Subject: Six-axis robot arm to stand above our moulding machines

We build automation cells for large injection moulding machines and sell them from our catalogue, about 300 a year. The floor beside these machines is full. We need a six-axis robot arm, with its own pedestal, that stands on top of the machine. It reaches down into the open mould, draws the moulding out and lays it down anywhere round its column.

It must carry 125 kg, gripper included, at a reach of 3.5 m from the swing axis to the tool face. The load's centre lies up to 250 mm beyond that face. The tool face must get at least 1.9 m below the top of the machine's bracket. The mould stands open meanwhile, so we want 100°/s or more in the swing and 80°/s in the two big arm joints. The gripper must return to a taught place within 0.2 mm.

The bracket lies under one side of the robot only. Its seat stands 5 mm proud and is 780 by 230 mm, its corners rounded to 50 mm, with eight M24 bolts from below in two rows of four, 230 mm apart along the row and 140 mm between rows. Arm and pedestal together may weigh 3,100 kg. The part that stands still must fit into 1.4 by 1.15 m in plan.

The gripper bolts to a face to ISO 9409-1-160 and needs compressed air and signals. Our control cabinet holds the six drives and supplies 400 V three-phase and 24 V.

The air carries oil mist and release agent, and the machines run round the clock. In a power cut the arm must hold its load. If somebody is trapped, an operator must be able to free each joint with the cabinet dead. If the control fails at full swing speed, the arm must still be stopped before its cables tear.

## Design

**What the load asks of each joint**

The payload weighs 125 × 9.81 = 1,226 N. With the load's centre 250 beyond the tool face, its lever is 3.33 m at the shoulder, 2.05 m at the elbow and 0.45 m at the wrist. That makes 4.1 kN m, 2.5 kN m and 552 N m before the arm's own weight.

**Reaching over the edge and down**

1. *Shoulder 600 ahead of the swing axis and 630 above the foot.* The pedestal's front edge lies 510 ahead of the swing axis. A shoulder straight above that axis would drive the lowered arm into it. With the offset, the arm passes about 200 in front.
2. *Lower arm 1,280, forearm 1,592 with an elbow offset of 200, tool face 200 beyond the wrist.* Stretched, the tool face stands at 600 + 1,280 + √(1,592² + 200²) + 200 = 3,685. With the shoulder at 160° and the wrist straight below the elbow, it comes 2.18 m below the bracket's top.
3. *Elbow motor at the elbow.* A parallel rod from the shoulder would take its weight off the arm. But from stretched to folded for parking the elbow turns 152°, which brings a rod close to its dead points. A motor and reducer in the joint give 250°.

**Holding up 13 kN m with a drive for 8.6**

4. *Spring balancer.* Arm and payload together ask about 13 kN m of the shoulder, an estimate until the arm is weighed. The drive is rated 8.6. A counterweight on a 0.5 m lever would need some 1,400 kg and break the mass limit. Two nested springs give about 46 kN with the arm level, on a pin 150 from the axis: 6.9 kN m. At the worst angle about 7.6 kN m remains, also an estimate.
5. *Shoulder joint.* A cycloidal reducer of ratio 270 carries the arm on its own bearings. Eighteen M16 on a radius of 118 pass 18 × 103 kN × 0.15 × 0.118 = 33 kN m by friction; the peak is 21.5.

**Keeping the middle of the joints free for cables**

6. *Swing.* A motor on the axis would block the cable way. It stands 200 to the side and drives a hollow reducer through gears of 27 and 133 teeth, 184 in all. A sleeve with an 86 bore takes power, signals and air.
7. *Roll.* Two spur stages, 60.7 in all, leave a tube of 68 bore on the axis. The rating is 900 N m; the payload asks 552.
8. *Bend and turn.* Shafts from behind the elbow would fill that tube, so both motors sit in the wrist, for 18.5 kg. The bend's gears (50.7) lie outside the right cheek and the cables outside the left. The bend is rated 730 N m. The turn has a compact reducer of 105 and is rated 400 N m, so the load may hang 0.32 m off its axis.
9. *Elbow.* Ratio 236, rated 4.9 kN m. After the payload, 2.4 kN m remains for the forearm's own weight.

**Stopping and freeing the arm**

10. *Swing stop.* A rigid stop would take its own width out of the circle. This pin rocks 22° each way, so the swing reaches 180° both ways. In a crash it folds and takes up about 12 kJ; the stretched arm at full speed brings about 9.7. Both are estimates. The pin is then replaced. If the drive still pushes with its peak of 12 kN m, it adds over 3 kJ, too much for the pin: the stop circuit must cut it first, or the pin must be thicker.
11. *Brakes.* Every motor has a spring-applied 24 V brake. Six buttons, sunk in a guard, free one axis each. With the cabinet dead, a battery at a rescue socket feeds them.

**Standing on a bracket at one side**

12. *Pedestal.* Two 25 plates, an 8 wall and three 20 ribs form a box. The ribs run across, from the bracket to the overhanging side. An emergency stop is taken as 50 kN m, and the overhung weight adds about 7. The bolt rows lie 45 and 185 from the seat's edge, so the outer bolts see about 73 kN; a class 10.9 M24 breaks at 367.
13. *Sockets at the rear of the base* use the longer side of the permitted plan.

**Making 300 a year**

- Base, frame, lower arm, arm housing, forearm and wrist fork: ductile iron, sand cast. They are hollow, with inner rooms and bosses that a weldment would build from many pieces. Aluminium in the same sections would bend more than twice as far. They have about 4 of stock on machined faces. The seats of the three large reducers and of the roll and bend bearings are ground.
- Wrist covers: cast aluminium, to save weight at the end of the arm.
- Pedestal, flat covers and shelf: laser-cut S235, folded where needed. The pedestal is faced after welding.
- Gears: 16MnCr5, hobbed and case-hardened, bores and seats ground, flanks not.
- Pins and tool disc: 42CrMo4, turned. Sleeves and trunnion: C45.
- Cable and plug caps: moulded PC-ABS.
- Bought: six servo motors with brake and resolver, four cycloidal reducers, bearings, FKM seals, bushes, dampers, sockets and hoses. The seals keep gear oil in and mist out.

**Cables and hoses**

- The harness rises through the swing axis to a box behind the shoulder and branches there.
- It crosses the shoulder in a free bow outside the frame, runs inside the lower arm, loops over the elbow and enters the hollow forearm from behind.
- The turn motor's own lead has a plug at each end, so the wrist comes apart without cutting a cable.
- Beyond the swing axis, air and gripper signals run outside, over a shelf and in a hose under the forearm.

**Order of assembly**

1. Weld, face and tap the pedestal.
2. Join reducer, frame and base, and set them on the pedestal.
3. Fit shoulder reducer, lower arm, motor flange and the two main motors.
4. Hold the balancer's piston in with a hydraulic tool, hang the balancer on its trunnions, press in the eye pin, then fit the end cover.
5. Fit the elbow reducer. Build the arm housing with roll shaft, gears and motors, and bolt it on.
6. Add the forearm extender and the wrist, which is built on a bench.
7. Fit boards, harness and dress pack. Leak-test, fill with oil and master each axis at its pair of 6 mm gauge holes.

In service, the brake buttons and most oil plugs are reached from outside, and the boards behind one screwed cover. The swing's oil drains to a coupling at the rear.

**Check against the brief**

- Reach 3.5 m: met, 3.68 m.
- 125 kg: to be tested. Shoulder about 7.6 of 8.6 kN m; the elbow's balance awaits the weighed forearm.
- 1.9 m below the bracket: met, 2.18 m.
- Set-down all round: met, ±180°.
- Speed: the gearing gives 110°/s of 100 in the swing and 90°/s of 80 at shoulder and elbow. The shoulder's motor comes closest to its limit, with 4,050 of 4,500 rpm. It gives only 6 kW for good, so its heating over the cell's cycle has to be worked out.
- 0.2 mm: missed if the load reverses. The bend gears keep up to 4.4 arcmin of play, 0.26 mm at the tool face and 0.58 mm at the load's centre, 450 from the wrist. Most of it is the price of unground flanks, but ground ones would still leave 1.6 arcmin, 0.21 mm at that centre. So the buyer's controller must bring each axis to a taught place from the same side every time, and the return must be tested at the gripper.
- 3,100 kg: to be weighed. About 2,740 kg is expected, pedestal and dress pack included.
- Plan 1.4 by 1.15 m: met, 1.23 by 1.01 m.
- Bracket and supply: met. A recess of 790 by 240 takes the seat of 780 by 230, eight M24 threads stand 230 and 140 apart, and all runs on 400 V and 24 V.
- Tool face with air and signals: missed. The tool disc has the face, but an adapter plate and a tool plate lie on it and hold the hose's end; a gripper made for the ISO face needs them taken off. Both must go, and a bracket on the disc's rim must hold the hose; its room beside the wrist fork has to be worked out.
- Oil mist round the clock: to be tested, but first the board box needs a cover gasket, and FKM cable seals instead of EPDM, which oil swells. Reducer and spring life must be worked out.
- Holding in a power cut and freeing by hand: to be tested. The brakes' torque is still to be specified, at the shoulder above 28 N m. A freed arm can sink, so it must be supported. So the release board needs a circuit, not in the model yet, that opens the brake of a pressed button only in short pulses, and the arm comes down in small steps; only the swing's brake, which holds no weight, stays open as long as its button is pressed. The pulses' length depends on how fast the brakes open and close, and has to be worked out for the full load.
- Crash stop: open until the drive's cut-off or a thicker pin is settled, then to be tested on sacrificed pins, with the up to 20° of twist that the fold adds to the cables.
- 300 a year: processes chosen for it, not costed.

Weak spots that stay open: the main bearings carry about 38 of 45 kN m at the swing and 18 of 20 at the shoulder. The pedestal's 50 kN m for an emergency stop may overload the swing's: its share there must be worked out, and the stop softened if that exceeds 45. Roll and turn have no hard stops. Only the controller keeps the tool plate off the wrist fork and the pedestal, and the fully lowered arm off the rear of the base when it swings round there. The buyer must say whether his control has safety-rated limits; if not, stops and zone switches must be added.

Open points, which hold up the release:

- Hose bracket on the tool disc's rim: the model that follows doesn't have it, and still carries both plates.
- Circuit and length of the brake pulses, and the brakes' torque.
- Swing stop: the drive's cut-off or a thicker pin.
- Board box: cover gasket and FKM cable seals, which the model doesn't have yet.

design.py (build123d, millimetres) builds the pieces and their assembly, and ends with product, the parts list, where each made piece names the folder of its shop programs. Its other words: bodies: what moves as one, the first standing still; joins: how the copies of a body hold; joints: a tree, each at 0 in the pose drawn; loops: pins that close a linkage; couples: gears, screws, belts and cables; followers: pushed along until they touch; springs: their two ends; cables: drawn only; order: each copy with the way it comes from, and how far; show: about six seconds of the product at work; stands: false if it is held, hung or bolted down; mounted: what a wall, door or bench holds; pushed: stays until it is moved on; yearly: how many are made in a year; spec: the ratings, loads, sizes and flows of such a product; drives: what moves each axis; tools: tool points with their payload. Part 1 of 5:

FILE: design.py
"""Six-axis shelf robot, 125 kg at 3.5 m, on its pedestal, with dress pack and tool plate.

Each link has its own coordinates: x forward, y to the robot's left, z up in the calibration pose.
A place on a piece is given by a side ("+Y"), a level along that axis and the two other coordinates.
"""

import math
from bisect import bisect
from collections import namedtuple
from functools import cache
from itertools import accumulate

from build123d import *


# ---------------------------------------------------------------- axes
PEDESTAL_HEIGHT = 200
SHOULDER = (600, 630)
ARM_LENGTH = 1280
ELBOW_OFFSET = 200
FOREARM_LENGTH = 1592
FLANGE_DISTANCE = 200
POSE = {"swing": 0, "shoulder": -39.5, "elbow": 69.5, "roll": -17, "bend": 0, "turn": 0}
RANGE = {"swing": (-180, 180), "shoulder": (-40, 160), "elbow": (-180, 70), "roll": (-300, 300), "bend": (-120, 120), "turn": (-360, 360)}
OVERRUN = 1.5  # from the end of a range to its stop

# ---------------------------------------------------------------- standards
STOCK = 4  # machining allowance of the castings
DRAFT = 2
EDGE_BREAK = 0.4  # on cut edges that a hand meets
PLAY, MILLED_PLAY = 0.04, 0.2  # off the diameter of a turned and of a milled spigot
CENTRING = 0.02  # off each spigot that lines a motor up with its reducer: the sun gear runs 0.03 off the axis at most
TIGHT = 0.02  # interference of the stop axle and of a large bearing's outer ring; an inner ring has twice as much
SNUG = 0.01  # interference of each ring of a layshaft bearing, which leaves 6 to 31 um of its 20 to 45 of clearance
GROOVE_DEPTH = 3.1  # for an O-ring of 4 mm
SQUEEZED = GROOVE_DEPTH / 4
SHIM, SHIM_STOCK = 1, 1.5  # as fitted and as it comes: each is brought to the measured gap, so that its pair of taper bearings is 0.04 tight
PITCH = {3: 0.5, 4: 0.7, 5: 0.8, 6: 1, 8: 1.25, 10: 1.5, 12: 1.75, 16: 2, 20: 1.5, 24: 3, 27: 2}  # fine: M20 of the oil plugs, M27 of the balancer
CLEAR = {3: 3.4, 4: 4.5, 5: 5.5, 6: 6.6, 8: 9, 10: 11, 12: 13.5, 16: 17.5, 24: 25}
CAP_HEAD = {3: (5.5, 2.5), 4: (7, 3), 5: (8.5, 4), 6: (10, 5), 8: (13, 6), 10: (16, 8), 12: (18, 10), 16: (24, 14)}  # ISO 4762: head, key
SINK = {6: 11, 8: 14, 10: 17.5, 12: 20, 16: 26}
DOWEL, DOWEL_LENGTH = 8, 20
DIAMOND_HEAD, DIAMOND = DOWEL - 0.03, (4.7, 3.6)  # the second pin of a pair: its lands of 1.2 let the pitch of the holes stray by 0.15
GEAR_DOWEL, GEAR_DOWEL_LENGTH = 12, 30
SYNC, SYNC_DEPTH = 6, 8  # a reamed hole each side of every axis; the mastering gauge enters both only in the calibration pose
CENTRE = (0, 0)
WAY = {"+X": (1, 0, 0), "-X": (-1, 0, 0), "+Y": (0, 1, 0), "-Y": (0, -1, 0), "+Z": (0, 0, 1), "-Z": (0, 0, -1)}
CUT = Mode.SUBTRACT


def polar(r, angle, about=CENTRE):
    return (about[0] + r * math.cos(math.radians(angle)), about[1] + r * math.sin(math.radians(angle)))


def ring(r, count, about=CENTRE, start=None):
    """Evenly spaced points; without a start they straddle the first axis."""
    return [polar(r, (180 / count if start is None else start) + 360 * k / count, about) for k in range(count)]


def paired(*points):
    """The points and their mirror images, in order round an outline."""
    return [*points, *((p[0], -p[1], *p[2:]) for p in reversed(points) if p[1])]


def grid(us, vs):
    return [(u, v) for u in us for v in vs]


def shifted(points, by):
    return [(p[0] + by[0], p[1] + by[1], *p[2:]) for p in points]


def outward(circles, at, by):
    """A point moved toward the nearest part of a belt round circles (u, v, radius)."""
    return polar(by, min(range(360), key=lambda a: max(r + (u - at[0]) * polar(1, a)[0] + (v - at[1]) * polar(1, a)[1] for u, v, r in circles)), at)


def oblong(u0, u1, v0, v1, r):
    return [(u0, v0, r), (u1, v0, r), (u1, v1, r), (u0, v1, r)]


# ---------------------------------------------------------------- bought drives
# Ratings and insides of motors and reducers
# torque: held for good at a standstill; kw: given for good at rpm; peak and top_rpm: for the second or two of a move; kt: N m an ampere
Motor = namedtuple("Motor", "side length bolt_r screw pilot shaft reach keyed end_screw kg torque peak kw rpm top_rpm kt")
MOTORS = {
    "Main motor": Motor(188, 266, 115, 12, 100, 32, 80, 30, 10, 35, 40, 110, 6, 3000, 4500, 1.45),
    "Elbow motor": Motor(170, 255, 102, 10, 100, 28, 80, 30, 8, 24, 26, 65, 4.5, 3000, 4500, 1.45),
    "Roll motor": Motor(150, 290, 88, 10, 80, 28, 106, 0, 0, 18, 18, 45, 2.5, 2000, 2800, 2.2),
    "Bend motor": Motor(120, 240, 70, 8, 80, 28, 87, 0, 0, 13, 16, 40, 2.2, 2000, 2800, 2.2),
    "Turn motor": Motor(96, 188, 55, 6, 60, 14, 42, 20, 5, 5.5, 5, 14, 1.2, 3000, 5000, 1.3),
}
GLAND_PITCH = 26  # motors 1 and 2 have a power and a signal cable
KEY = {14: (5, 5, 2.3), 25: (8, 7, 3.3), 28: (8, 7, 3.3), 32: (10, 8, 3.3)}  # DIN 6885 by shaft: width, height, depth in the hub
Reducer = namedtuple("Reducer", "radius length carrier_r flange_r flange screw screw_r screws bolt bolt_r bolt_angles tapped hollow ratio rated tilting kg heads o_rings mains", defaults=(0.14,))
REDUCERS = {  # heads: the side of the case screws; o_rings: middle diameter on the case and on the carrier, cord; mains: a main bearing's share of the length
    "Swing reducer": Reducer(235, 150, 183, 272, (70, 98), 12, 254, 24, 16, 150, (-24, -12, 0, 12, 24), 30, 75, 37.3, 5100, 45000, 150, "-Z", (483, 238, 3), 0.2),
    "Shoulder reducer": Reducer(178, 150, 139, 210, (105, 133), 12, 194, 24, 16, 118, (-35, -21, -7, 7, 21, 35), 0, 0, 270, 8800, 20000, 110, "+Z", (365, 263, 3)),
    "Elbow reducer": Reducer(160, 135, 125, 188, (25, 50), 12, 174, 18, 16, 102, (-24, 0, 24), 0, 0, 236, 4900, 11000, 64, "-Z", (328, 238, 3)),
    "Turn reducer": Reducer(64, 66, 50, 80, (25, 53), 6, 72.5, 12, 8, 41, (-24, 0, 24), 14, 0, 105, 410, 1600, 6.3, "-Z", (133, 52, 2)),
}
# The shoulder's 18 bolts pass 33 kN m by friction (103 kN each, 0.15), 1.5 times its peak.
# Its main bearings stand back to back at 40 degrees, which spreads them to 345: the worst tilting moment, 18 kN m, puts 52 kN on each.
# The swing's are taper rollers 30 wide, back to back at 30 degrees and spread to 312. At full reach they carry 20 kN m standing,
# and 38 of their 45 with the shoulder at its peak: 121 kN on each, 12.5 kN on a case screw and 34 kN on a carrier bolt.
MAIN_MOTOR, ELBOW_MOTOR, ROLL_MOTOR, BEND_MOTOR, TURN_MOTOR = MOTORS.values()
SWING_REDUCER, SHOULDER_REDUCER, ELBOW_REDUCER, TURN_REDUCER = REDUCERS.values()
Bearing = namedtuple("Bearing", "name bore outside width inner_width inner_from grams taper rib", defaults=(0, 0))
BEARINGS = {
    "Front bearing": Bearing("taper roller bearing 32930, 150 x 210 x 38", 150, 210, 30, 38, 0, 3900, 12),
    "Rear bearing": Bearing("taper roller bearing 32926, 130 x 180 x 32", 130, 180, 25, 32, 0, 2400, 12),
    "Bend bearing": Bearing("taper roller bearing LL420549/10, 101.6 x 134.9 x 15.9", 101.6, 134.9, 11.9, 15.1, 0.8, 560, 14),
    "Layshaft bearing": Bearing("cylindrical roller bearing NJ 205, normal clearance, 25 x 52 x 15", 25, 52, 15, 15, 0, 140, rib=3),
    "Eye bearing": Bearing("sealed spherical roller bearing 45 x 100 x 36 with wide inner ring", 45, 100, 36, 63, -13.5, 1600),
}
SEALS = {"Sleeve seal": (100, 120, 10), "Front seal": (180, 215, 16), "Rear seal": (80, 100, 10), "Bend seal": (100, 115, 6), "Rod seal": (60, 70, 7)}


def motor_holes(motor, about=CENTRE):
    return ring(motor.bolt_r, 4, about)


def case_holes(reducer, about=CENTRE):
    return ring(reducer.screw_r, reducer.screws, about)


def carrier_holes(reducer, about=CENTRE):
    return [polar(reducer.bolt_r, post + a, about) for post in (0, 120, 240) for a in reducer.bolt_angles]


# ---------------------------------------------------------------- spur gears
Gear = namedtuple("Gear", "module teeth shift start end thinning")
# The wrist's gears run as hobbed and hardened, with up to RUN_OUT between the two of a mesh; their flanks are not ground
# Each mesh is closed up to MESH_PLAY at its tightest spot: first the layshaft, by the turn of the eccentric rings round its bearings, then the motor,
# which shifts in its bore before it is screwed down. The play is then 0.04 to 0.11: 1.3 to 3.7 arcmin at the roll, 1.6 to 4.4 at the bend.
THINNING, MESH_PLAY, RUN_OUT, MOTOR_SHIFT = 0.05, 0.04, 0.1, 0.5
ECCENTRIC, ECCENTRIC_D, ECCENTRIC_PROUD = 0.3, 62, 0.1
CLAMP_R, CLAMP_WASHER, CLAMP_SCREW = 36, (5.3, 15, 1.2), (5, 10)  # two screws and washers hold each eccentric ring down on its seat's floor
SWING_PINION = Gear(2.5, 27, 0, 0, 30, 0.1)
CENTRE_GEAR = Gear(2.5, 133, 0, 0, 25, 0.1)
# Motors 4 and 5 have their front bearing in a nose, 22 behind the pinion's middle. At peak torque the pinion bends and twists by 11 um over the face,
# of which its ground lead correction takes 6. Flank pressure in both stages: 1000 MPa at rated and 1450 at peak torque, of the 1500 that the case endures.
MOTOR_PINION = Gear(1.5, 13, 0.4, 0, 22, THINNING)
LAY_WHEEL = Gear(1.5, 130, -0.4, 40, 60, THINNING)  # roll and bend share their layshaft; levels count from the gear case's joint face
LAY_PINION = Gear(3, 14, 0.4, 0, LAY_WHEEL.start, THINNING)
ROLL_GEAR = Gear(3, 85, -0.4, 2, 38, THINNING)
BEND_GEAR = Gear(3, 71, -0.4, 2, 38, THINNING)
LAY_BEARINGS = (-15, LAY_WHEEL.end + 5)
LAY_KEY = (52, 16)  # middle, length


def tip(gear):
    return gear.module * (gear.teeth + 2 + 2 * gear.shift)


def centres(a, b):
    return a.module * (a.teeth + b.teeth) / 2


def closed_up(a, b):
    return centres(a, b) - (a.thinning + b.thinning - MESH_PLAY) / (2 * math.tan(math.radians(20))) + RUN_OUT / 2


def eccentric_turn(lay_at):
    """Midway in its travel, an eccentric ring points across the line of centres."""
    return math.degrees(math.atan2(*lay_at[::-1])) + 90


def eccentric_seat(lay_at):
    return polar(-ECCENTRIC, eccentric_turn(lay_at), lay_at)


def eccentric_clamps(lay_at):
    return ring(CLAMP_R, 2, eccentric_seat(lay_at), eccentric_turn(lay_at))


def dowelled(places):
    """The screws and the two opposite dowels of a ring of holes."""
    dowels = places[::len(places) // 2]
    return [at for at in places if at not in dowels], dowels


# ---------------------------------------------------------------- pedestal and base
PEDESTAL = paired((510, 360, 4), (320, 505, 4), (-580, 505, 4))
PEDESTAL_PLATE, PEDESTAL_WALL, PEDESTAL_BEND = 25, 8, 12
HAND_HOLE = 200  # vents the pedestal too
FACING = 2  # milled off both plates after welding, where the foot stands and where the bracket bears
WALL_PATH = paired((-550, -475), (310, -475), (480, -345))
WALL_HEIGHT = PEDESTAL_HEIGHT + FACING - 2 * PEDESTAL_PLATE
WALL_MIDDLE = (FACING - PEDESTAL_HEIGHT) / 2
# The ribs run across, from the bracket to the overhanging side. Each has 2 of room in the wall; the rear one is welded to the leg on the bracket's side
RIB_LENGTH, RIB_PLATE, RIBS = 932, 20, [(200, 0), (-370, 0), (-538, -1)]
PLATEN_BOLTS = grid((-440, -210, 20, 250), (-280, -420))  # the machine's bracket is bolted on from below
BOLT_BOSS = (50, 40)  # welded on inside the plates: its M24 thread strips at 510 kN, a class 10.9 bolt breaks at 367
FOOT = paired((452, 290, 60), (300, 432, 60), (-560, 432, 50))
FOOT_HEIGHT, BASE_WALL, BASE_TOP, BASE_CEILING, BASE_REAR = 58, 42, 205, 170, -690
FOOT_BOLTS = paired((370, 265), (265, 370), (-505, 375), (-505, 270))
FOOT_DOWELS = paired((60, 400))
FOOT_SEAT = FOOT_HEIGHT - 7
STOP_R, STOP_ANGLE, STOP_D, STOP_TOP = 304, -52.5, 50, 300
STOP_PIVOT, STOP_AXLE, STOP_LEAN = 100, (20, 90), 22  # the pin rocks in a pocket of its post, so that the swing passes 180 both ways
STOP_POST, STOP_POST_TOP, AXLE_THREAD = (52, 90), 160, (10, 18)
SWING_SYNC, DUCT_TOP = (-360, 50), 152
SOCKET_Z, SOCKET_YS = 58, (-66, 66)
# Three sizes of shell, so that no plug enters another's socket. Contacts: (diameter, places); earth is on the shell
Socket = namedtuple("Socket", "name pitch contacts grams")
SOCKETS = {
    "Socket": Socket("size 10, 50 V, 24 x 5 A", 83, [(2, grid(range(-21, 22, 6), (-7, 0, 7)))], 220),
    "Motor socket": Socket("size 16, 690 V, 3 x 70 A + 12 x 10 A + PE", 103, [(7, grid((-28, -15, -2), (0,))), (2, grid(range(14, 33, 6), (-7, 0, 7)))], 280),
    "Power socket": Socket("size 24, 690 V, 6 x 70 A + 3 x 40 A + 16 x 16 A + PE", 130,
                           [(7, grid((-42, -27, -12), (-7, 7))), (4, grid((3,), (-10, 0, 10))), (2.5, grid(range(17, 45, 9), (-10.5, -3.5, 3.5, 10.5)))], 450),
}
SIGNAL_SOCKET, MOTOR_SOCKET, POWER_SOCKET = SOCKETS.values()
PANEL_SOCKETS = list(zip(SOCKET_YS, (SIGNAL_SOCKET, POWER_SOCKET)))
PANEL_Z, COUPLING_Z, DUCT_CEILING, OIL_DRAIN, EARTH_SCREW, DUCT_CLIP = 76, 100, 130, (0, -74), (-620, -115), (-470, 36)
OIL_WAY = 20  # a flute beside the swing reducer's input sleeve, through carrier and discs, leads the oil down to the drain
DUCT_COVER, DUCT_COVER_SCREWS = (BASE_REAR + 2, PEDESTAL[2][0] - 2, -183, 183), grid((-672, -598), (-171, 171))  # shuts the duct where it overhangs the pedestal
PANEL_SCREWS = grid((-148, 0, 148), (18, 134))
PANEL = 4

# ---------------------------------------------------------------- frame
RING_BOTTOM = BASE_TOP + SWING_REDUCER.flange[1]
RING_R, PAD_R, PAD_WIDTH, PADS, PAD_HOLE_Z = 272, 292, 52, 24, 341
LUG_ANGLE, LUG_RS, LUG_TIP, LUG_ROOT, LUG_FLANK = STOP_ANGLE + 180, (282, 330), 225, 320, STOP_LEAN + 2  # axis 1's fixed stop
DECK_BOTTOM, DECK_TOP, DECK_FRONT, GEAR_CEILING = 396, 432, 440, 410
INPUT_BEARING, INPUT_BEARING_Z, SLEEVE_SEAL_Z = (110, 140, 16), 398, 414
INPUT_END_PLAY, SLEEVE_SEAL_GAP = 0.5, 2  # under and over the input bearing's turning ring
DECK = [(DECK_FRONT, -5, 0), (520, -5, 0), (520, 120, 0), (200, 318, 25), (-175, 318, 12), (-215, 260, 10), (-335, 260, 15),
        (-400, 60, 40), (-400, -368, 25), (270, -368, 200), (500, -344, 0), (500, -268, 0), (DECK_FRONT, -268, 35)]
SWING_MOTOR = polar(centres(SWING_PINION, CENTRE_GEAR), 105)
SWING_MOTOR_Z, CENTRE_GEAR_Z = 440, 362
DECK_PLUG = (-195, 70)
CENTRE_GEAR_SCREWS, CENTRE_GEAR_BORE = ring(66, 8), 110
DRUM_FACE, SHOULDER_FACE, DRUM_BORE = 125, -30, 426
FLANGE_SCREWS, FLANGE_RIM, FLANGE_FACE = ring(229.5, 16), 12, 25
FLANGE_PLUGS = [polar(176, a) for a in (-23, 99, 266)]
FLANGE_BEAD, PLUG_BOSS, PLUG_SEAT = FLANGE_FACE - 3, 46, FLANGE_FACE + 2
SHOULDER_SYNC = (100, -80)
EAR = [(200, 40, 0), (258, 40, 0), (246, 240, 50), (196, 312, 22), (150, 288, 30), (40, 256, 0), (40, 220, 0)]
EAR_HOLE = (SHOULDER[0] + 198, SHOULDER[1] + 266)
BEAM_TOP = -27
BEAM = [(168, -122, 35), (152, BEAM_TOP, 45), (-150, BEAM_TOP, 150), (-400, -130, 0), (-400, -228, 0), (-215, -228, 150), (-42, -268, 70)]
BEAM_Y = (-262, -350)
BEAM_POCKET = [(138, -108, 20), (128, -52, 20), (-145, -56, 120), (-320, -130, 14), (-320, -196, 14), (-96, -196, 14), (-52, -238, 30)]
ROOT_POCKET = (216, 264, DECK_TOP + 2, 488)  # cores out the beam's root
DECK_CLIP = (254, -115)
BEAM_CLIP, BEAM_CLIP_TURN, CLIP_BOSS_Y = (SHOULDER[0] - 17, SHOULDER[1] - 51), 30, BEAM_Y[1] - 20  # holds the harness outside the beam, aimed at the shoulder's axis
SYNC_LUG, SYNC_LUG_FACE = (236, 256, -66, -38), -34
BOX, BOX_FACE, BOX_FLOOR = (80, 330, DECK_TOP - 30, 812), 168, 5
BOX_COVER, COVER_SHEET = (84, 326, 470, 808), 2
BOX_SCREWS = grid((93, 317), (484, 640, 794))
BRAKE_BOARD_AT, BRAKE_BOARD, BRAKE_STANDOFF = (205, 745), (150, 60), 12
BUTTONS = [(-50 + 20 * k, 12) for k in range(6)]
BRAKE_BOARD_HOLES = grid((-68, 0, 68), (-23, 23))
MEASURE_BOARD_AT, MEASURE_BOARD, SPACER = (205, 710), (160, 100), 15
MEASURE_BOARD_HOLES = grid((-74, 0, 74), (-44, 44))
RESOLVER_PLUGS = grid(range(-60, 61, 24), (-34,))
BUTTON_GUARD, BUTTON_GUARD_SCREWS = (196, 28, 8), grid((-88, 88), (0,))
BUTTON_ROW = (BRAKE_BOARD_AT[0], BRAKE_BOARD_AT[1] + BUTTONS[0][1])
BATTERY_AT, BATTERY_PITCH = (240, 540), 96
TERMINALS_AT, TERMINALS, TERMINALS_PITCH = (205, 615), (166, 66, 58), 177
BOX_EARTH, COVER_EARTH = (130, 566), (160, 525)
BOX_SOCKET_AT, BOX_GLANDS, RESCUE_SOCKET_AT = (225, 575), grid((128,), (586, 548)), (160, 687)
# Round seals close the box's inlet and outlet. Cables: (diameter, place)
BOX_INLET, INLET_D, INLET_CABLES = (45, 532), 64, [(26, (-10, 0)), (12, (12, -12))]
BOX_OUTLET, OUTLET_D, OUTLET_CABLES = (268, 470), 50, {"elbow": (15, (8, 8)), "roll": (13, (-8, 8)), "bend": (13, (8, -8)), "turn": (11, (-8, -8))}
GUARD = [(-235, 310, 6), (-235, 480, 6), (-335, 540, 6), (-445, 505, 6), (-445, 480, 6), (-395, 445, 10), (-395, 310, 6)]
GUARD_Y, GUARD_SCREWS = 260, [(-258, 414), (-308, 414)]

# ---------------------------------------------------------------- balancer
BALANCER_Y, TRUNNION = -182, (-330, 700)
CRANK_R, CRANK_ANGLE = 150, 185  # its dead point lies 9 degrees ahead of upright
CRANK_PIN, EYE_PIN_SCREWS = polar(CRANK_R, CRANK_ANGLE), ring(30.5, 3, start=CRANK_ANGLE - 180)
CHEEK_GAP, CHEEK, TRUNNION_FACE = 154, 34, 194  # from the balancer's middle
TRUNNION_SCREWS, TRUNNION_D, TRUNNION_SHANK = ring(39, 4), 50, 56
CAN_R, CAN_BORE_R, CAN_REAR, CAN_FRONT, SPRING_SEAT, CAN_BOSS = 140, 129, -180, 510, 480, 150
CAN_SCREWS, GUIDE_SCREWS = ring(153, 8), ring(75, 4)
EYE_R, EYE_WIDTH, EYE_SHANK, ROD_D, ROD_LENGTH = 80, 44, 150, 60, 1000
# Stud and piston bolt are drawn to 150 kN against the rod's flats; even slack, the stud would swing by 34 MPa of the 43 that it endures.
STUD, STUD_LENGTH, ROD_FLATS = 27, 80, (55, 20, 70)  # flats: across, from and to behind the eye
PISTON_RECESS = 12
Spring = namedtuple("Spring", "wire outer coils free")
# Together they pull with 30 to 64 kN, which leaves the shoulder 7.3 of 13.2 kN m at most, or 7.7 with the load's centre 300 beyond the flange.
SPRINGS = {"Outer spring": Spring(32, 250, 13.5, 1090), "Inner spring": Spring(24, 180, 18.5, 1060)}

# ---------------------------------------------------------------- lower arm
ARM_PARTING, ARM_WALL = -200, 24
ARM_ROWS = [(40, -160, 160, -238, -42), (200, -160, 182, -240, -40), (360, -160, 150, -251, -48), (530, -165, 112, -286, -98),
            (700, -168, 98, -320, -156), (880, -160, 108, -327, -160), (1040, -156, 135, -320, -163), (1210, -160, 160, -296, -186)]
FORK_SLOT, SLOT_TOP = (-150, -215), 175
FORK_PLATE = [(120, 310, 60), (200, 215, 90), (182, 55, 150), (100, -130, 110), (15, -180, 60), (-52, -156, 45), (-127, -222, 38),
              (-198, -18, 70), (-168, 120, 200), (-130, 310, 60)]
HUB_R, HEAD_R, HEAD_FACE, HEAD_BACK = 185, 198, -180, -305
HEAD = (0, ARM_LENGTH)
LOWER_WINDOW, UPPER_WINDOW = (-10, 420), (-15, 985)
# A bracket on the fork plate carries the harness past the frame's beam
FORK_FACE, BRACKET_AT, BRACKET, BRACKET_SHEET = FORK_SLOT[1] - 30, (-36, 250), (42, 130, 50), 5  # foot, leg, width
BRACKET_SCREWS, BRACKET_CLIP = grid((-28,), (-13, 13)), 115
# A lug under the head carries the elbow's dampers, which meet the arm housing 1.5 degrees past its range
ELBOW_STOP_R, ELBOW_STOP_Y, ELBOW_LUG, ELBOW_DAMPER = 235, -145, 20, (30, 60, 20)
ELBOW_DAMPER_AT = (ELBOW_STOP_Y, ARM_LENGTH - ELBOW_STOP_R)
ELBOW_COVER_R, ELBOW_COVER, ELBOW_COVER_SCREWS, ELBOW_PLUGS = 182, 10, ring(168, 8), [(0, 118), (0, -118)]

# ---------------------------------------------------------------- arm housing and forearm
ELBOW = (0, -ELBOW_OFFSET)
ELBOW_FACE, ELBOW_MOTOR_Y = -130, -90
NOSE, GEAR_FACE, GEAR_WALL, ROLL_MOTOR_X = 200, -400, -372, -355
ROLL_MOTOR_AT = (207, -10)
_span, _first, _second = math.hypot(*ROLL_MOTOR_AT), closed_up(MOTOR_PINION, LAY_WHEEL), closed_up(LAY_PINION, ROLL_GEAR)
ROLL_LAY_AT = polar(_second, math.degrees(math.atan2(*ROLL_MOTOR_AT[::-1]) + math.acos((_span**2 + _second**2 - _first**2) / (2 * _span * _second))))
ROLL_LAY_SEAT = eccentric_seat(ROLL_LAY_AT)
GEAR_CASE = [(0, 0, 152), (150, -112, 50), (268, -68, 45), (268, 62, 45), (134, 74, 129)]
GEAR_COVER_SCREWS = [*(polar(142, a) for a in (120, 160, 200, 240)), (40, -145), (166, -149), (300, -83), (302, 70), (217, 159), (104, 189)]
GEAR_COVER_DOWELS = [polar(141, 180), (301, 0)]
GEAR_COVER_DEPTH, GEAR_COVER_SEAT, GEAR_COVER_PLUGS = 90, 41, [(150, -95), (240, 40), (-82, 69)]
CAP_SCREWS = ring(74, 3)
GUSSET_XS, GUSSET, GUSSET_CLIP = (-120, 98), 22, (-40, -150)
SHELF_SHEET, BULKHEAD_SHEET = 5, 8
SHELF_Z, SHELF, SHELF_SCREWS = 152, (-235, 430, -55, 228), grid((-190, 150), (-28, 28))
BULKHEAD = [(52, -162, 5), (-35, -162, 20), (-100, -128, 10), (-135, -128, 8), (-135, -352, 10), (-5, -362, 10), (10, -312, 10), (-22, -282, 10), (-22, -210, 10), (52, -188, 5)]
TUBE_REAR, TUBE_FRONT, WRIST_JOINT = NOSE + 3, 645, 1095
SHAFT_FRONT, SHAFT_DOWEL = TUBE_REAR + 5, [(0, 77)]
TUBE_R, TUBE_BORE_R, TUBE_FLANGE_R, TUBE_FLANGE, TUBE_PILOT = 90, 75, 120, 20, 170
SHAFT_SCREWS, TUBE_SCREWS, TUBE_DOWEL = ring(60, 12), ring(106, 12), [(0, 106)]
ROLL_GEAR_SCREWS, ROLL_GEAR_DOWELS = dowelled(ring(53, 12, start=90))  # M10: 3000 N m by friction, 1.7 times the peak
STRIP_LENGTH, STRIP_WIDTH, STRIP_TOP, STRIP_LEG, STRIP_BEND, STRIP_PITCH = 372, 78, 112, 27, 3, 220
STRIP_XS = (430, (TUBE_FRONT + WRIST_JOINT) / 2)

# ---------------------------------------------------------------- wrist and tool
WRIST_REAR = WRIST_JOINT - FOREARM_LENGTH
WRIST_SIDE = [(0, 0, 128), (-300, 60, 62), (-424, 26, 38), (-424, -26, 38), (-300, -60, 62)]
CHEEK_IN, CHEEK_OUT = 84, 104
DOME = [(0, 1, 0), (28, 0.955, 10), (50, 0.865, 34), (66, 0.7, 70), (75, 0.42, 118)]  # height, share of the outline, set-back of the tail
DOME_ROOM = [(-12, 0.955, 6), (28, 0.905, 16), (48, 0.815, 42), (61, 0.66, 76), (68, 0.4, 122)]
TAIL_SCREWS = paired((-432, 42))
WRIST_COVER_SCREWS, WRIST_COVER_SEAT = paired(polar(119.5, 35), (-70, 117), (-305, 112), TAIL_SCREWS[0]), 14
CABLE_COVER_RIM, CABLE_COVER_WELLS = [at for at in WRIST_COVER_SCREWS if at[0] != WRIST_COVER_SCREWS[1][0]], paired((-105, 76))
CABLE_COVER_SCREWS = CABLE_COVER_RIM + CABLE_COVER_WELLS
BEND_SKIRT, SKIRT_ROWS, BEND_COVER_SEAT = 15, [(4, 0.988, 2.5), (4, 0.938, 8.5)], 29  # the cover over the gears stands higher
WRIST_DOWELS, WRIST_PLUGS = paired((-232, 113)), [(-215, 0), (-20, 0)]
THROAT, WRIST_DAMPERS = -146, paired((0, 54))  # the turn flange meets the dampers 1.5 degrees past its range
BEND_LAY_AT = (-closed_up(LAY_PINION, BEND_GEAR), 0)
BEND_LAY_SEAT = eccentric_seat(BEND_LAY_AT)
BEND_BEARING = BEARINGS["Bend bearing"]
BEND_CUP_DEPTH = BEND_BEARING.inner_from + BEND_BEARING.inner_width - BEND_GEAR.start
BEND_MOTOR_AT, BEND_MOTOR_Y = (BEND_LAY_AT[0] - closed_up(MOTOR_PINION, LAY_WHEEL), 0), -78
TILT_R, TILT_SIDE, TILT_REAR, TILT_FRONT, TURN_MOTOR_X, TURN_FACE = 79.5, 80, -72, 92, 88, 175
HUB_SCREW_R = 38
BEND_GEAR_SCREWS, BEND_GEAR_DOWELS = dowelled(ring(HUB_SCREW_R, 10, start=90))  # M12: 2500 N m by friction, 1.7 times the peak and 1.3 times the motor's utmost
TRUNNION_5_SCREWS = paired(*(polar(HUB_SCREW_R, a) for a in (40, 90, 140)))  # they leave room for the channel
# Motor 6 has a lead of its own, whose plugs pass through the trunnion and the channel beside the motor
LEAD_D, LEAD_PLUG, LEAD_PLUG_SCREWS, LEAD_PLUG_SEAT = OUTLET_CABLES["turn"][0], (36, 24, 16), paired((-13.5, 7.5)), 11
CHANNEL_WIDTH, CHANNEL_ROOF = 30, 68
LEAD_SOCKET_AT, LEAD_SOCKET_HEIGHT, LEAD_SOCKET_PITCH = (-128, 4), 18, 34
LEAD_CONTACTS = "630 V, 3 x 14 A + 10 x 3 A + PE"
PLUG_CAP_SCREWS, PLUG_CAP_HEIGHT = ring(71.5, 4), 54
DISC_HOLES, DISC_PILOT, DISC_DOWEL = ring(80, 12, start=90), 100, (12, 15)  # ISO 9409-1-160-11-M12: the first hole is the dowel's, 12 H7
ADAPTER_SCREWS = [at for k, at in enumerate(DISC_HOLES) if k % 3]
ADAPTER_SPIGOT, ADAPTER_HOLE, PLATE_SINK, PLATE_DOWELS = 5, 36, 12.5, [(-68, -90), (68, 110)]
PLATE = 20
ADAPTER, TOOL_PLATE = (-86, 86, -108, 128), (-83, 83, -132, 210)
PLATE_SCREWS, PLATE_HOLES = grid((-35, 35), (-89, 0, 89)), ring(70, 12, start=0)
ADAPTER_EDGE_HOLES = grid(range(-65, 56, 40), (PLATE / 2,))
HOSE_D, CLAMP_HEIGHT, CLAMP_PITCH = 44, 36, 84

# ---------------------------------------------------------------- machined features
Bore = namedtuple("Bore", "name side level at d depth cored floor lead", defaults=(0, 0, 1))  # cored, floor: what is open before, along it and in its floor
Pad = namedtuple("Pad", "name side level at d open spigot height", defaults=(0, 0, STOCK))  # a round face, or the face round a spigot
Flat = namedtuple("Flat", "name side level box corner", defaults=(25,))
BackFace = namedtuple("BackFace", "name side level inner outer width inside", defaults=(False,))  # behind a flange, or behind a ledge in a bore
Groove = namedtuple("Groove", "name side level at d width depth")
Slots = namedtuple("Slots", "name side level at to d depth")  # open toward the points "to"
Holes = namedtuple("Holes", "name side level at d depth kind through")


def drilled(name, side, level, at, d, depth, through=True):
    return Holes(name, side, level, at, d, depth, "drill", through)


def tapped(name, side, level, at, d, depth, through=False):
    return Holes(name, side, level, at, d, depth, "tap", through)


def reamed(name, side, level, at, d, depth, through=False):
    return Holes(name, side, level, at, d, depth, "ream", through)


def sunk(name, side, level, at, d, depth):
    return Holes(name, side, level, at, d, depth, "sink", False)


def jig_reamed(name, side, level, at, d, depth, through=False):
    """Reamed right down to the drill's point."""
    return Holes(name, side, level, at, d, depth, "jig ream", through)


def sync_hole(side, level, at, through=0):
    return jig_reamed("sync hole", side, level, [at], SYNC, through or SYNC_DEPTH, bool(through))


def pilot_hole(holes):
    """Diameter and full depth of the drill that goes first."""
    if holes.kind == "tap":
        return round(holes.d - PITCH[holes.d] + 0.001, 1), holes.depth + 2 * PITCH[holes.d]
    return (round(holes.d) - 0.25, holes.depth + 1) if "ream" in holes.kind else (holes.d, holes.depth)


# ---------------------------------------------------------------- sketches and features
def point(side, level, at=CENTRE):
    return {"X": (level, at[0], at[1]), "Y": (at[0], level, at[1]), "Z": (at[0], at[1], level)}[side[-1]]


def facing(side, level, at=CENTRE):
    return Plane(point(side, level, at), x_dir=WAY["+Y" if side[-1] == "X" else "+X"], z_dir=WAY[side])


def seat(side, level, at=CENTRE):
    return facing(side, level, at).location


def aimed(side, level, at, toward):
    """A seat whose y points toward another place of its face."""
    origin = Vector(point(side, level, at))
    return Plane(origin, x_dir=(Vector(point(side, level, toward)) - origin).cross(Vector(WAY[side])), z_dir=WAY[side]).location


def sign(side):
    return 1 if side[0] == "+" else -1


def linked(arcs, side, level):
    """A face from arcs (three points) and sharp corners (one point), joined by straight lines."""
    arcs = [[Vector(point(side, level, p)) for p in arc] for arc in arcs]
    edges = []
    for arc, following in zip(arcs, arcs[1:] + arcs[:1]):
        if len(arc) == 3:
            edges.append(Edge.make_three_point_arc(*arc))
        if (following[0] - arc[-1]).length > 1e-6:
            edges.append(Edge.make_line(arc[-1], following[0]))
    face = Face(Wire(edges))
    return face if face.normal_at().dot(Vector(WAY[side])) > 0 else Face(Wire([e.reversed() for e in reversed(edges)]))


def outline(corners, side="+Z", level=0):
    """A polygon of corners (u, v) or (u, v, radius)."""
    arcs = []
    for before, corner, after in zip(corners[-1:] + corners[:-1], corners, corners[1:] + corners[:1]):
        if len(corner) < 3 or not corner[2]:
            arcs.append([corner[:2]])
            continue
        at, r = Vector(corner[:2]), corner[2]
        a, b = (Vector(before[:2]) - at).normalized(), (Vector(after[:2]) - at).normalized()
        half = math.acos(a.dot(b)) / 2
        arcs.append([(p.X, p.Y) for p in (at + a * (r / math.tan(half)), at + (a + b).normalized() * (r / math.sin(half) - r), at + b * (r / math.tan(half)))])
    return linked(arcs, side, level)


def belt(circles, side="+Z", level=0):
    """The outline of a belt laid anticlockwise round circles (u, v, radius)."""
    normals = [math.degrees(math.atan2(b[1] - a[1], b[0] - a[0]) - math.acos((a[2] - b[2]) / math.dist(a[:2], b[:2]))) for a, b in zip(circles, circles[1:] + circles[:1])]
    return linked([[polar(c[2], a + share * ((b - a) % 360), c) for share in (0, 0.5, 1)] for c, a, b in zip(circles, normals[-1:] + normals[:-1], normals)], side, level)


def disc(d, side="+Z", level=0, at=CENTRE):
    return Face(Wire.make_circle(d / 2, facing(side, level, at)))


def block(sketch, height, draft=0, edge=0, both=False):
    """A drafted extrusion whose far edge, or both edges, are rounded."""
    way = Axis((0, 0, 0), sketch.normal_at())
    with BuildPart() as part:
        extrude(sketch, height, taper=draft)
        if edge:
            ends = part.faces().filter_by(GeomType.PLANE).filter_by(way).sort_by(way)
            fillet(ends[-1].edges() + (ends[0].edges() if both else []), edge)
    return part.part.solid()


def spun(profile, side="+Z", level=0, at=CENTRE):
    """A profile of (radius, height) or (radius, height, fillet), revolved."""
    return Solid.revolve(outline(profile, "-Y"), 360, Axis.Z).moved(seat(side, level, at))


def lying(profile):
    """A body spun about x and parted on y = 0: its flat ends are drafted from there."""
    r, start, end = max(p[0] for p in profile) + 1, profile[0][1], profile[-1][1]
    lean = r * math.tan(math.radians(1.1))
    longer = [(p[0], p[1] + (p[1] == end) - (p[1] == start), *p[2:]) for p in profile]
    return (spun(longer, "+X") & block(outline(paired((end, 0), (end - lean, r), (start + lean, r), (start, 0)), level=-r), 2 * r)).solid()


def rod(d, side, level, length, at=CENTRE):
    return Solid.make_cylinder(d / 2, length, facing(side, level, at))


def stepped(start, *steps, lead=0.6, inside=False):
    """The turned contour through steps (diameter, level where it ends), with a lead-in on each outer corner."""
    way, points = -1 if inside else 1, []
    for k, (d, end) in enumerate(steps):
        begin = steps[k - 1][1] if k else start
        opens = k == 0 or way * (d - steps[k - 1][0]) > 2 * lead
        closes = k == len(steps) - 1 or way * (d - steps[k + 1][0]) > 2 * lead
        ramps = [2 * (0 <= n < len(steps) and 0 < steps[n][0] - d < 0.5) for n in (k - 1, k + 1)]  # up to a press seat
        points += [(d / 2 - way * lead, begin), (d / 2, begin + lead)] if opens and lead else [(d / 2, begin + ramps[0])]
        points += [(d / 2, end - lead), (d / 2 - way * lead, end)] if closes and lead else [(d / 2, end - ramps[1])]
    return points


def turn(outside, inside=None):
    """Revolves a turned piece about z."""
    revolve(outline(outside + (inside or [(0, outside[0][1]), (0, outside[-1][1])])[::-1], "-Y"), Axis.Z)


def removed(cut):
    """The solids that a machined feature takes away."""
    side, level = cut.side, cut.level
    if isinstance(cut, Bore):
        r = cut.d / 2
        mouth = [(r, -cut.lead), (r + cut.lead + 0.2, 0.2)] if cut.lead else [(r, 0.2)]
        return [spun([(0, -cut.depth), (r, -cut.depth), *mouth, (0, 0.2)], side, level, cut.at)]
    if isinstance(cut, Pad):
        r, top = cut.spigot / 2, cut.height + 0.5
        inner = [(r - 1.5, top), (r, cut.height - 1), (r, 0)] if r else [(cut.open / 2, top), (cut.open / 2, 0)]
        return [spun([(cut.d / 2, 0), (cut.d / 2, top), *inner], side, level, cut.at)]
    if isinstance(cut, Flat):
        return [block(outline(oblong(*cut.box, cut.corner), side, level), STOCK + 0.5)]
    if isinstance(cut, BackFace):
        return [spun(oblong(cut.inner / 2, cut.outer / 2, -cut.width, 0, 0), side, level)]
    if isinstance(cut, Groove):
        return [spun(oblong((cut.d - cut.width) / 2, (cut.d + cut.width) / 2, -cut.depth, 0.2, 0), side, level, cut.at)]
    if isinstance(cut, Slots):
        return [block(belt([(*a, cut.d / 2), (*b, cut.d / 2)], side, level - sign(side) * cut.depth), cut.depth) for a, b in zip(cut.at, cut.to)]
    r, (d, deep) = cut.d / 2, pilot_hole(cut)
    if cut.through or cut.kind == "sink":
        end = [(r, -cut.depth - cut.through), (0, -cut.depth - cut.through)]
    elif cut.kind == "jig ream":
        end = [(r, -cut.depth), (0, -cut.depth - 0.3 * d)]
    else:
        end = [(r, -cut.depth), *([(d / 2, -cut.depth), (d / 2, -deep)] if d < cut.d else []), (0, -deep - 0.182 * d)]
    return [spun([(0, 0.3), (r, 0.3), *end], side, level, at) for at in cut.at]


def machine(cuts):
    """Cuts faces, then bores, then holes out of the piece that is being built."""
    for kinds in ((Pad, Flat, BackFace), (Bore, Groove, Slots), (Holes,)):
        tools = [solid for cut in cuts if isinstance(cut, kinds) for solid in removed(cut)]
        if tools:
            add(tools, mode=CUT)


def pierce(points, d, thickness, side="+Z", level=0):
    extrude([disc(d, side, level, at) for at in points], thickness, mode=CUT)


def toothed(gear, level):
    """An involute gear's outline, 20 degrees, with a tooth on +x."""
    pressure, pitch_r = math.radians(20), gear.module * gear.teeth / 2
    base_r, root_r, tip_r = pitch_r * math.cos(pressure), tip(gear) / 2 - 2.25 * gear.module, tip(gear) / 2 + 0.05
    involute = lambda a: math.tan(a) - a
    half = (gear.module * (math.pi / 2 + 2 * gear.shift * math.tan(pressure)) - gear.thinning) / (2 * pitch_r) + involute(pressure)
    start_r = max(base_r, root_r)
    flank = [(r, math.degrees(half - involute(math.acos(base_r / r)))) for r in (start_r, 0.55 * start_r + 0.45 * tip_r, tip_r)]
    arcs = []
    for k in range(gear.teeth):
        middle = 360 * k / gear.teeth
        tooth = [[polar(r, middle - a) for r, a in flank], [polar(r, middle + a) for r, a in reversed(flank)]]
        arcs += tooth if root_r >= base_r else [[polar(root_r, middle - flank[0][1])], *tooth, [polar(root_r, middle + flank[0][1])]]
    return linked(arcs, "+Z", level)


def cut_teeth(gear):
    gaps = Face(disc(tip(gear) + 4, level=gear.start).outer_wire(), [toothed(gear, gear.start).outer_wire()])
    extrude(gaps, gear.end - gear.start, mode=CUT)


def cut_keyway(shaft, start, end):
    width, _, depth = KEY[shaft]
    extrude(outline(oblong(0, shaft / 2 + depth, -width / 2, width / 2, 0), level=start), end - start, mode=CUT)


def folded(path, thickness, radius):
    """The section of sheet bent to the left along its outer corners."""
    ways = [(Vector(b) - Vector(a)).normalized() for a, b in zip(path, path[1:])]
    lefts = [Vector(-w.Y, w.X) for w in ways]
    inner = [Vector(p) + (a + b) * (thickness / (1 + a.dot(b))) for p, a, b in zip(path, lefts[:1] + lefts, lefts + lefts[-1:])]
    bent = [0 < k < len(path) - 1 for k in range(len(path))]
    return [(*p, (radius + thickness) * b) for p, b in zip(path, bent)] + [(p.X, p.Y, radius * b) for p, b in zip(inner, bent)][::-1]


def square(at, side):
    return (at[0] - side / 2, at[0] + side / 2, at[1] - side / 2, at[1] + side / 2)


# ================================================================ pedestal
FOOT_FIELD = PEDESTAL_PLATE - FACING
PEDESTAL_CUTS = [  # what is left between the four strips lies in the base's hollow
    drilled("clamping holes", "+Z", PEDESTAL_PLATE, grid((-330, 0, 250), (-130, 130)), 9, PEDESTAL_PLATE),
    *(Flat("foot face", "+Z", FOOT_FIELD, box, 50) for box in ((-640, 570, -450, -160), (-640, 570, 160, 450), (-640, -360, -260, 260), (280, 570, -260, 260))),
    drilled("foot bolts", "+Z", FOOT_FIELD, FOOT_BOLTS, CLEAR[24], FOOT_FIELD),
    reamed("guide dowels", "+Z", FOOT_FIELD, FOOT_DOWELS, 20, FOOT_FIELD, True),
]
PEDESTAL_BOTTOM_CUTS = [Flat("bracket face", "-Z", FACING, (-490, 300, -470, -230), 50), drilled("platen bolts", "-Z", FACING, PLATEN_BOLTS, CLEAR[24], FOOT_FIELD)]
BOLT_BOSS_CONTOUR = stepped(0, BOLT_BOSS, lead=1), None
BOLT_BOSS_CUTS = [tapped("thread", "-Z", 0, [CENTRE], 24, BOLT_BOSS[1], True)]


def make_pedestal_bottom():
    with BuildPart() as plate:
        extrude(outline(PEDESTAL), PEDESTAL_PLATE)
        chamfer(plate.faces().filter_by(Axis.Z).edges(), EDGE_BREAK)
        machine(PEDESTAL_BOTTOM_CUTS)
    return plate.part


def make_pedestal_top():
    with BuildPart() as plate:
        extrude(outline(PEDESTAL), PEDESTAL_PLATE)
        chamfer(plate.faces().filter_by(Axis.Z).edges(), EDGE_BREAK)
        pierce([CENTRE], HAND_HOLE, PEDESTAL_PLATE)
        machine(PEDESTAL_CUTS)
    return plate.part


def make_pedestal_wall():
    with BuildPart() as wall:
        extrude(outline(folded(WALL_PATH, PEDESTAL_WALL, PEDESTAL_BEND)), WALL_HEIGHT / 2, both=True)
    return wall.part


def make_pedestal_rib():
    with BuildPart() as rib:
        with BuildSketch():
            Rectangle(RIB_LENGTH, WALL_HEIGHT)
        extrude(amount=RIB_PLATE)
    return rib.part


def make_bolt_boss():
    with BuildPart() as boss:
        turn(*BOLT_BOSS_CONTOUR)
        machine(BOLT_BOSS_CUTS)
    return boss.part


# ================================================================ base
BASE_CUTS = [
    drilled("clamping holes", "+Z", FOOT_HEIGHT, paired((395, 120), (150, 370), (-60, 370), (-505, 215)), 9, BASE_WALL),
    Flat("sole", "-Z", 0, (-730, 490, -440, 440), 50),
    Pad("seat of the carrier bolts", "-Z", BASE_CEILING, CENTRE, 332, 200),
    Pad("seat of the drain, right up to the cable way", "-Z", BASE_CEILING, CENTRE, 210, 76),
    reamed("guide dowels", "-Z", 0, FOOT_DOWELS, 20.03, 24),
    drilled("foot bolts", "-Z", 0, FOOT_BOLTS, CLEAR[24], FOOT_HEIGHT),
    Pad("top of the neck", "+Z", BASE_TOP + 6, CENTRE, 440, 310),
    Bore("carrier seat", "+Z", BASE_TOP + 6, CENTRE, 2 * SWING_REDUCER.carrier_r, 6, 350, 76),
    Bore("sleeve seat", "+Z", BASE_TOP, CENTRE, 100, 28, 80, 80),
    drilled("carrier bolts", "+Z", BASE_TOP, carrier_holes(SWING_REDUCER), CLEAR[16], BASE_TOP - BASE_CEILING),
    tapped("oil drain", "+Z", BASE_TOP, [OIL_DRAIN], 20, BASE_TOP - BASE_CEILING, True),
    sunk("washer seats", "+Z", FOOT_HEIGHT, FOOT_BOLTS, 48, FOOT_HEIGHT - FOOT_SEAT),
    tapped("panel screws", "-X", BASE_REAR, PANEL_SCREWS, 6, 15),
    tapped("duct cover screws", "-Z", 0, DUCT_COVER_SCREWS, 6, 13),
    sync_hole("+Z", DUCT_TOP, SWING_SYNC),
    tapped("earth screw", "-Z", DUCT_CEILING, [EARTH_SCREW], 6, 14),
    tapped("clip screw", "-Z", DUCT_CEILING, [DUCT_CLIP], 8, 13),
]
BASE_HUMP, BASE_DUCT = (-440, -190, -424, 424), (BASE_REAR - 12, -100, -185, 185)
STOP_POST_CUTS = [  # as if the post stood on +x
    jig_reamed("stop axle", "+X", STOP_R + STOP_POST[0], [(0, STOP_PIVOT)], STOP_AXLE[0] - TIGHT, STOP_POST[0] + STOP_AXLE[1] / 2 + 3),
    drilled("pocket drain", "+X", STOP_R + STOP_POST[0], [(0, STOP_PIVOT - 32)], 9, 30),
]


@cache
def base_shape():
    top = BASE_TOP + 6 + STOCK
    with BuildPart() as base:
        add(block(outline(FOOT, level=-STOCK), FOOT_HEIGHT + STOCK, DRAFT, 12))
        add(spun([(0, 40), (320, 40), (305, 62, 20), (216, 135, 70), (204, top), (179, top), (177, top - 6), (0, top - 6)]))
        add(block(outline(oblong(*BASE_HUMP, 50), level=-STOCK), 136, 5, 28))
        add(block(outline(oblong(*BASE_DUCT, 0), level=-STOCK), DUCT_TOP + STOCK, 3))
        fillet(base.edges().filter_by(Axis.X).group_by(Axis.Z)[-1], 16)
        with Locations(Rot(0, 0, STOP_ANGLE)):
            add(block(outline(oblong(STOP_R - STOP_POST[0], STOP_R + STOP_POST[0], -STOP_POST[1], STOP_POST[1], 30), level=40), STOP_POST_TOP - 40, 1.5))
            add(block(belt([(200, 0, 22), (STOP_R - 30, 0, 32)], level=40), STOP_POST_TOP - 50, 1.5))
        split(bisect_by=facing("+X", BASE_REAR))
    return base.part

@cache
def base_room():
    """The hollow under the base, with the cable way up the neck and the window for the sockets."""
    w, below = BASE_WALL, -40
    with BuildPart() as room:
        extrude(outline(paired((422, 277, 40), (288, 402, 40), (-530, 402, 30)), level=below), FOOT_HEIGHT - w - below)
        extrude([disc(54, level=-STOCK, at=at) for at in FOOT_BOLTS + FOOT_DOWELS], FOOT_HEIGHT, mode=CUT)
        add(spun([(0, below), (276, below), (276, 38), (184, 116, 40), (178, BASE_CEILING - STOCK, 8), (42, BASE_CEILING - STOCK),
                  (42, BASE_TOP + STOCK), (39, BASE_TOP + 50), (0, BASE_TOP + 50)]))
        add(block(outline(oblong(BASE_HUMP[0] + w, BASE_HUMP[1] - w, BASE_HUMP[2] + w, BASE_HUMP[3] - w, 35), level=below), 142, 4, 12))
        add(block(outline(oblong(BASE_REAR + w, -110, -158, 158, 20), level=below), DUCT_CEILING - below, 0, 10))
        extrude(outline(oblong(-137, 137, 34, 118, 12), "-X", BASE_REAR + w + 8), w + 58)
    return room.part


@cache
def stop_pocket():
    """The stop pin lies against one of its slanted ends."""
    lean, knee, top = math.radians(STOP_LEAN), STOP_PIVOT + 27, STOP_POST_TOP
    half = lambda z: (z - STOP_PIVOT) * math.tan(lean) + STOP_D / 2 / math.cos(lean)
    rows = [(STOP_PIVOT - 38, half(knee), 26), (knee, half(knee), 26), (top, half(top), 27), (top + 50, half(top) - 2, 25)]
    with BuildPart() as pocket:
        loft([outline(oblong(STOP_R - across, STOP_R + across, -along, along, 8), level=z).rotate(Axis.Z, STOP_ANGLE) for z, along, across in rows], ruled=True)
    return pocket.part


def make_base():
    with BuildPart() as base:
        add(base_shape())
        add([base_room(), stop_pocket()], mode=CUT)
        machine(BASE_CUTS)
        with Locations(Rot(0, 0, STOP_ANGLE)):
            machine(STOP_POST_CUTS)
    return base.part


PANEL_CUTS = [tapped("socket screws", "+Z", PANEL, [(y + s * socket.pitch / 2, SOCKET_Z) for y, socket in PANEL_SOCKETS for s in (-1, 1)], 4, PANEL, True)]


def socket_window(socket):
    return socket.pitch - 20, 36


def make_connector_panel():
    with BuildPart() as panel:
        with BuildSketch():
            with Locations((0, PANEL_Z)):
                RectangleRounded(324, 138, 10)
            for y, socket in PANEL_SOCKETS:
                with Locations((y, SOCKET_Z)):
                    RectangleRounded(*socket_window(socket), 3, mode=CUT)
            with Locations(*[(y, COUPLING_Z) for y in SOCKET_YS]):
                Circle(20.5 / 2, mode=CUT)
            with Locations(*PANEL_SCREWS):
                Circle(CLEAR[6] / 2, mode=CUT)
        extrude(amount=PANEL)
        machine(PANEL_CUTS)
    return panel.part


def make_duct_cover():
    with BuildPart() as cover:
        extrude(outline(oblong(*DUCT_COVER, 5)), COVER_SHEET)
        pierce(DUCT_COVER_SCREWS, CLEAR[6], COVER_SHEET)
    return cover.part


CABLE_SLEEVE = stepped(-28, (100.1, 0), (99.9, 235), lead=1), stepped(-28, (86, 235), lead=1.5, inside=True)
STOP_PIN_CONTOUR = stepped(-25, (STOP_D, STOP_TOP - STOP_PIVOT), lead=1), None
STOP_PIN_CUTS = [drilled("axle hole", "+X", STOP_D / 2, [CENTRE], STOP_AXLE[0] + 0.25, STOP_D)]


def make_cable_sleeve():
    with BuildPart() as sleeve:
        turn(*CABLE_SLEEVE)
    return sleeve.part


def make_stop_pin():
    """The swing's peak torque bends it with 440 MPa of 650. In a crash it folds over the pocket's lip at 110 to 150 kN, and is replaced:
    it takes up 12 kJ before it leaves the lug, and the stretched arm brings 9.7 at full speed."""
    with BuildPart() as pin:
        turn(*STOP_PIN_CONTOUR)
        machine(STOP_PIN_CUTS)
    return pin.part


def make_stop_axle():
    """ISO 8735: a slide hammer in its thread draws it out."""
    d, length = STOP_AXLE
    with BuildPart() as axle:
        turn(stepped(0, (d, length), lead=0.8))
        pierce([CENTRE], AXLE_THREAD[0], AXLE_THREAD[1], "-Z", length)
    return axle.part


# ================================================================ frame
SHOULDER_SEAT = SHOULDER_FACE + SHOULDER_REDUCER.flange[0]
PARKED_PIN = polar(CRANK_R, CRANK_ANGLE - POSE["shoulder"], SHOULDER)
DAMPERS = {"front": (DECK_FRONT, (-226, 414)), "rear": (310, (-82, 700))}  # the lower arm meets them 1.5 degrees past its range
FLANGE_O_RING, ELBOW_O_RING = 438, 308
SPACER_HOLES = shifted(MEASURE_BOARD_HOLES, MEASURE_BOARD_AT)
BATTERY_SCREWS = shifted([(-BATTERY_PITCH / 2, 0), (BATTERY_PITCH / 2, 0)], BATTERY_AT)
TERMINAL_SCREWS = shifted([(-TERMINALS_PITCH / 2, 0), (TERMINALS_PITCH / 2, 0)], TERMINALS_AT)
FRAME_CUTS = [
    drilled("deck clamping holes", "+Z", DECK_TOP, [(195, 280), (370, 185), (412, -70), (412, -170), (-350, -90), (-350, -280), (-290, 215), (-350, 80)], 9, DECK_TOP - DECK_BOTTOM),
    drilled("cheek clamping holes", "+Y", BALANCER_Y + CHEEK_GAP + CHEEK, [(-40, 745), (40, 745), (40, 680), (-110, 750)], 9, CHEEK),
    drilled("web clamping hole", "+Y", 30, [(362, 775)], 9, 42),
    drilled("lifting eye hole", "+Y", 62, [EAR_HOLE], 14, 60),
    Pad("ring face", "-Z", RING_BOTTOM, CENTRE, 550, 446),
    Bore("swing reducer seat", "-Z", RING_BOTTOM, CENTRE, 2 * SWING_REDUCER.radius, 38, 460, 470, 1.5),
    Pad("bearing boss", "-Z", INPUT_BEARING_Z, CENTRE, 180, 80),
    Bore("input bearing seat", "-Z", INPUT_BEARING_Z, CENTRE, INPUT_BEARING[1] - TIGHT, INPUT_BEARING[2], 106, 106),
    Bore("sleeve seal seat", "-Z", SLEEVE_SEAL_Z, CENTRE, 120, SLEEVE_SEAL_GAP + SEALS["Sleeve seal"][2], 106, 106),
    tapped("ring screws", "-Z", RING_BOTTOM, case_holes(SWING_REDUCER), 12, 26),
    Flat("swing motor face", "+Z", SWING_MOTOR_Z, square(SWING_MOTOR, 206)),
    Bore("swing motor pilot", "+Z", SWING_MOTOR_Z, SWING_MOTOR, MAIN_MOTOR.pilot, 8, 86, 86),
    tapped("swing motor screws", "+Z", SWING_MOTOR_Z, motor_holes(MAIN_MOTOR, SWING_MOTOR), 12, 21),
    Pad("drum face", "+Y", DRUM_FACE, SHOULDER, 492, 392),
    Bore("flange seat", "+Y", DRUM_FACE, SHOULDER, DRUM_BORE, DRUM_FACE - SHOULDER_SEAT, DRUM_BORE - 10, 344),
    Bore("shoulder reducer seat", "+Y", SHOULDER_SEAT, SHOULDER, 2 * SHOULDER_REDUCER.radius, 22, 346, 356),
    Groove("O-ring groove", "+Y", DRUM_FACE, SHOULDER, FLANGE_O_RING - 1, 5, GROOVE_DEPTH),
    tapped("shoulder case screws", "+Y", SHOULDER_SEAT, case_holes(SHOULDER_REDUCER, SHOULDER), 12, 26),
    tapped("flange screws", "+Y", DRUM_FACE, shifted(FLANGE_SCREWS, SHOULDER), 8, 16),
    Flat("box face", "+Y", BOX_FACE, (BOX[0] - 12, BOX[1] + 12, 454, BOX[3] + 12)),
    tapped("box screws", "+Y", BOX_FACE, BOX_SCREWS, 6, 13),
    *(cut for side in ("+Y", "-Y") for level in [BALANCER_Y + sign(side) * TRUNNION_FACE] for cut in (
        Pad("trunnion face", side, level, TRUNNION, 120),
        Bore("trunnion seat", side, level, TRUNNION, TRUNNION_SHANK, TRUNNION_FACE - CHEEK_GAP + 1),
        tapped("trunnion screws", side, level, shifted(TRUNNION_SCREWS, TRUNNION), 10, 21))),
    tapped("fork lift holes", "+Y", 322, [(106, 424), (-96, 424)], 16, 16),
    tapped("oil plug", "+Z", DECK_TOP, [DECK_PLUG], 20, DECK_TOP - GEAR_CEILING, True),
    tapped("guard screws", "+Y", GUARD_Y, GUARD_SCREWS, 8, 16),
    tapped("board spacers", "+Y", BOX_FLOOR, SPACER_HOLES, 3, 8),
    tapped("battery screws", "+Y", BOX_FLOOR, BATTERY_SCREWS, 4, 10),
    tapped("terminal screws", "+Y", BOX_FLOOR, TERMINAL_SCREWS, 4, 10),
    tapped("earth screw", "+Y", BOX_FLOOR, [BOX_EARTH], 6, 14),
    sync_hole("+Z", DECK_TOP, SWING_SYNC, DECK_TOP - DECK_BOTTOM),
    sync_hole("-Y", BEAM_Y[0] - 28, shifted([SHOULDER_SYNC], SHOULDER)[0], 28),
    tapped("clip screws", "+Z", DECK_TOP, [DECK_CLIP], 8, 13),
    tapped("clip screws", "-Y", CLIP_BOSS_Y, [BEAM_CLIP], 8, 13),
    *(tapped(f"{name} damper", "+X", level, [at], 10, 18) for name, (level, at) in DAMPERS.items()),
]
PAD_HOLE = tapped("pad holes", "+X", PAD_R, [(0, PAD_HOLE_Z)], 12, 18)
FREE_PADS = [angle for angle in range(0, 360, 360 // PADS) if abs(angle - LUG_ANGLE) > 360 / PADS]


def stop_lug():
    """Its flanks meet the top of the leaning stop pin OVERRUN past the range, and keep hold of it as it folds: 140 MPa of the iron's 320."""
    z, across = polar(STOP_D / 2, STOP_LEAN - 90, polar(STOP_TOP - STOP_PIVOT, STOP_LEAN, (STOP_PIVOT, 0)))
    half = lambda level: across - STOP_R * math.radians(OVERRUN) + (level - z) * math.tan(math.radians(LUG_FLANK))
    corners = paired((DECK_BOTTOM + 10, half(LUG_ROOT), 0), (LUG_ROOT, half(LUG_ROOT), 20), (LUG_TIP, half(LUG_TIP), 6))
    return block(outline([(y, z, r) for z, y, r in corners], "+X", LUG_RS[0]), LUG_RS[1] - LUG_RS[0], 0, 4)


def clip_boss():
    return rod(40, "+Y", CLIP_BOSS_Y, 90, BEAM_CLIP)
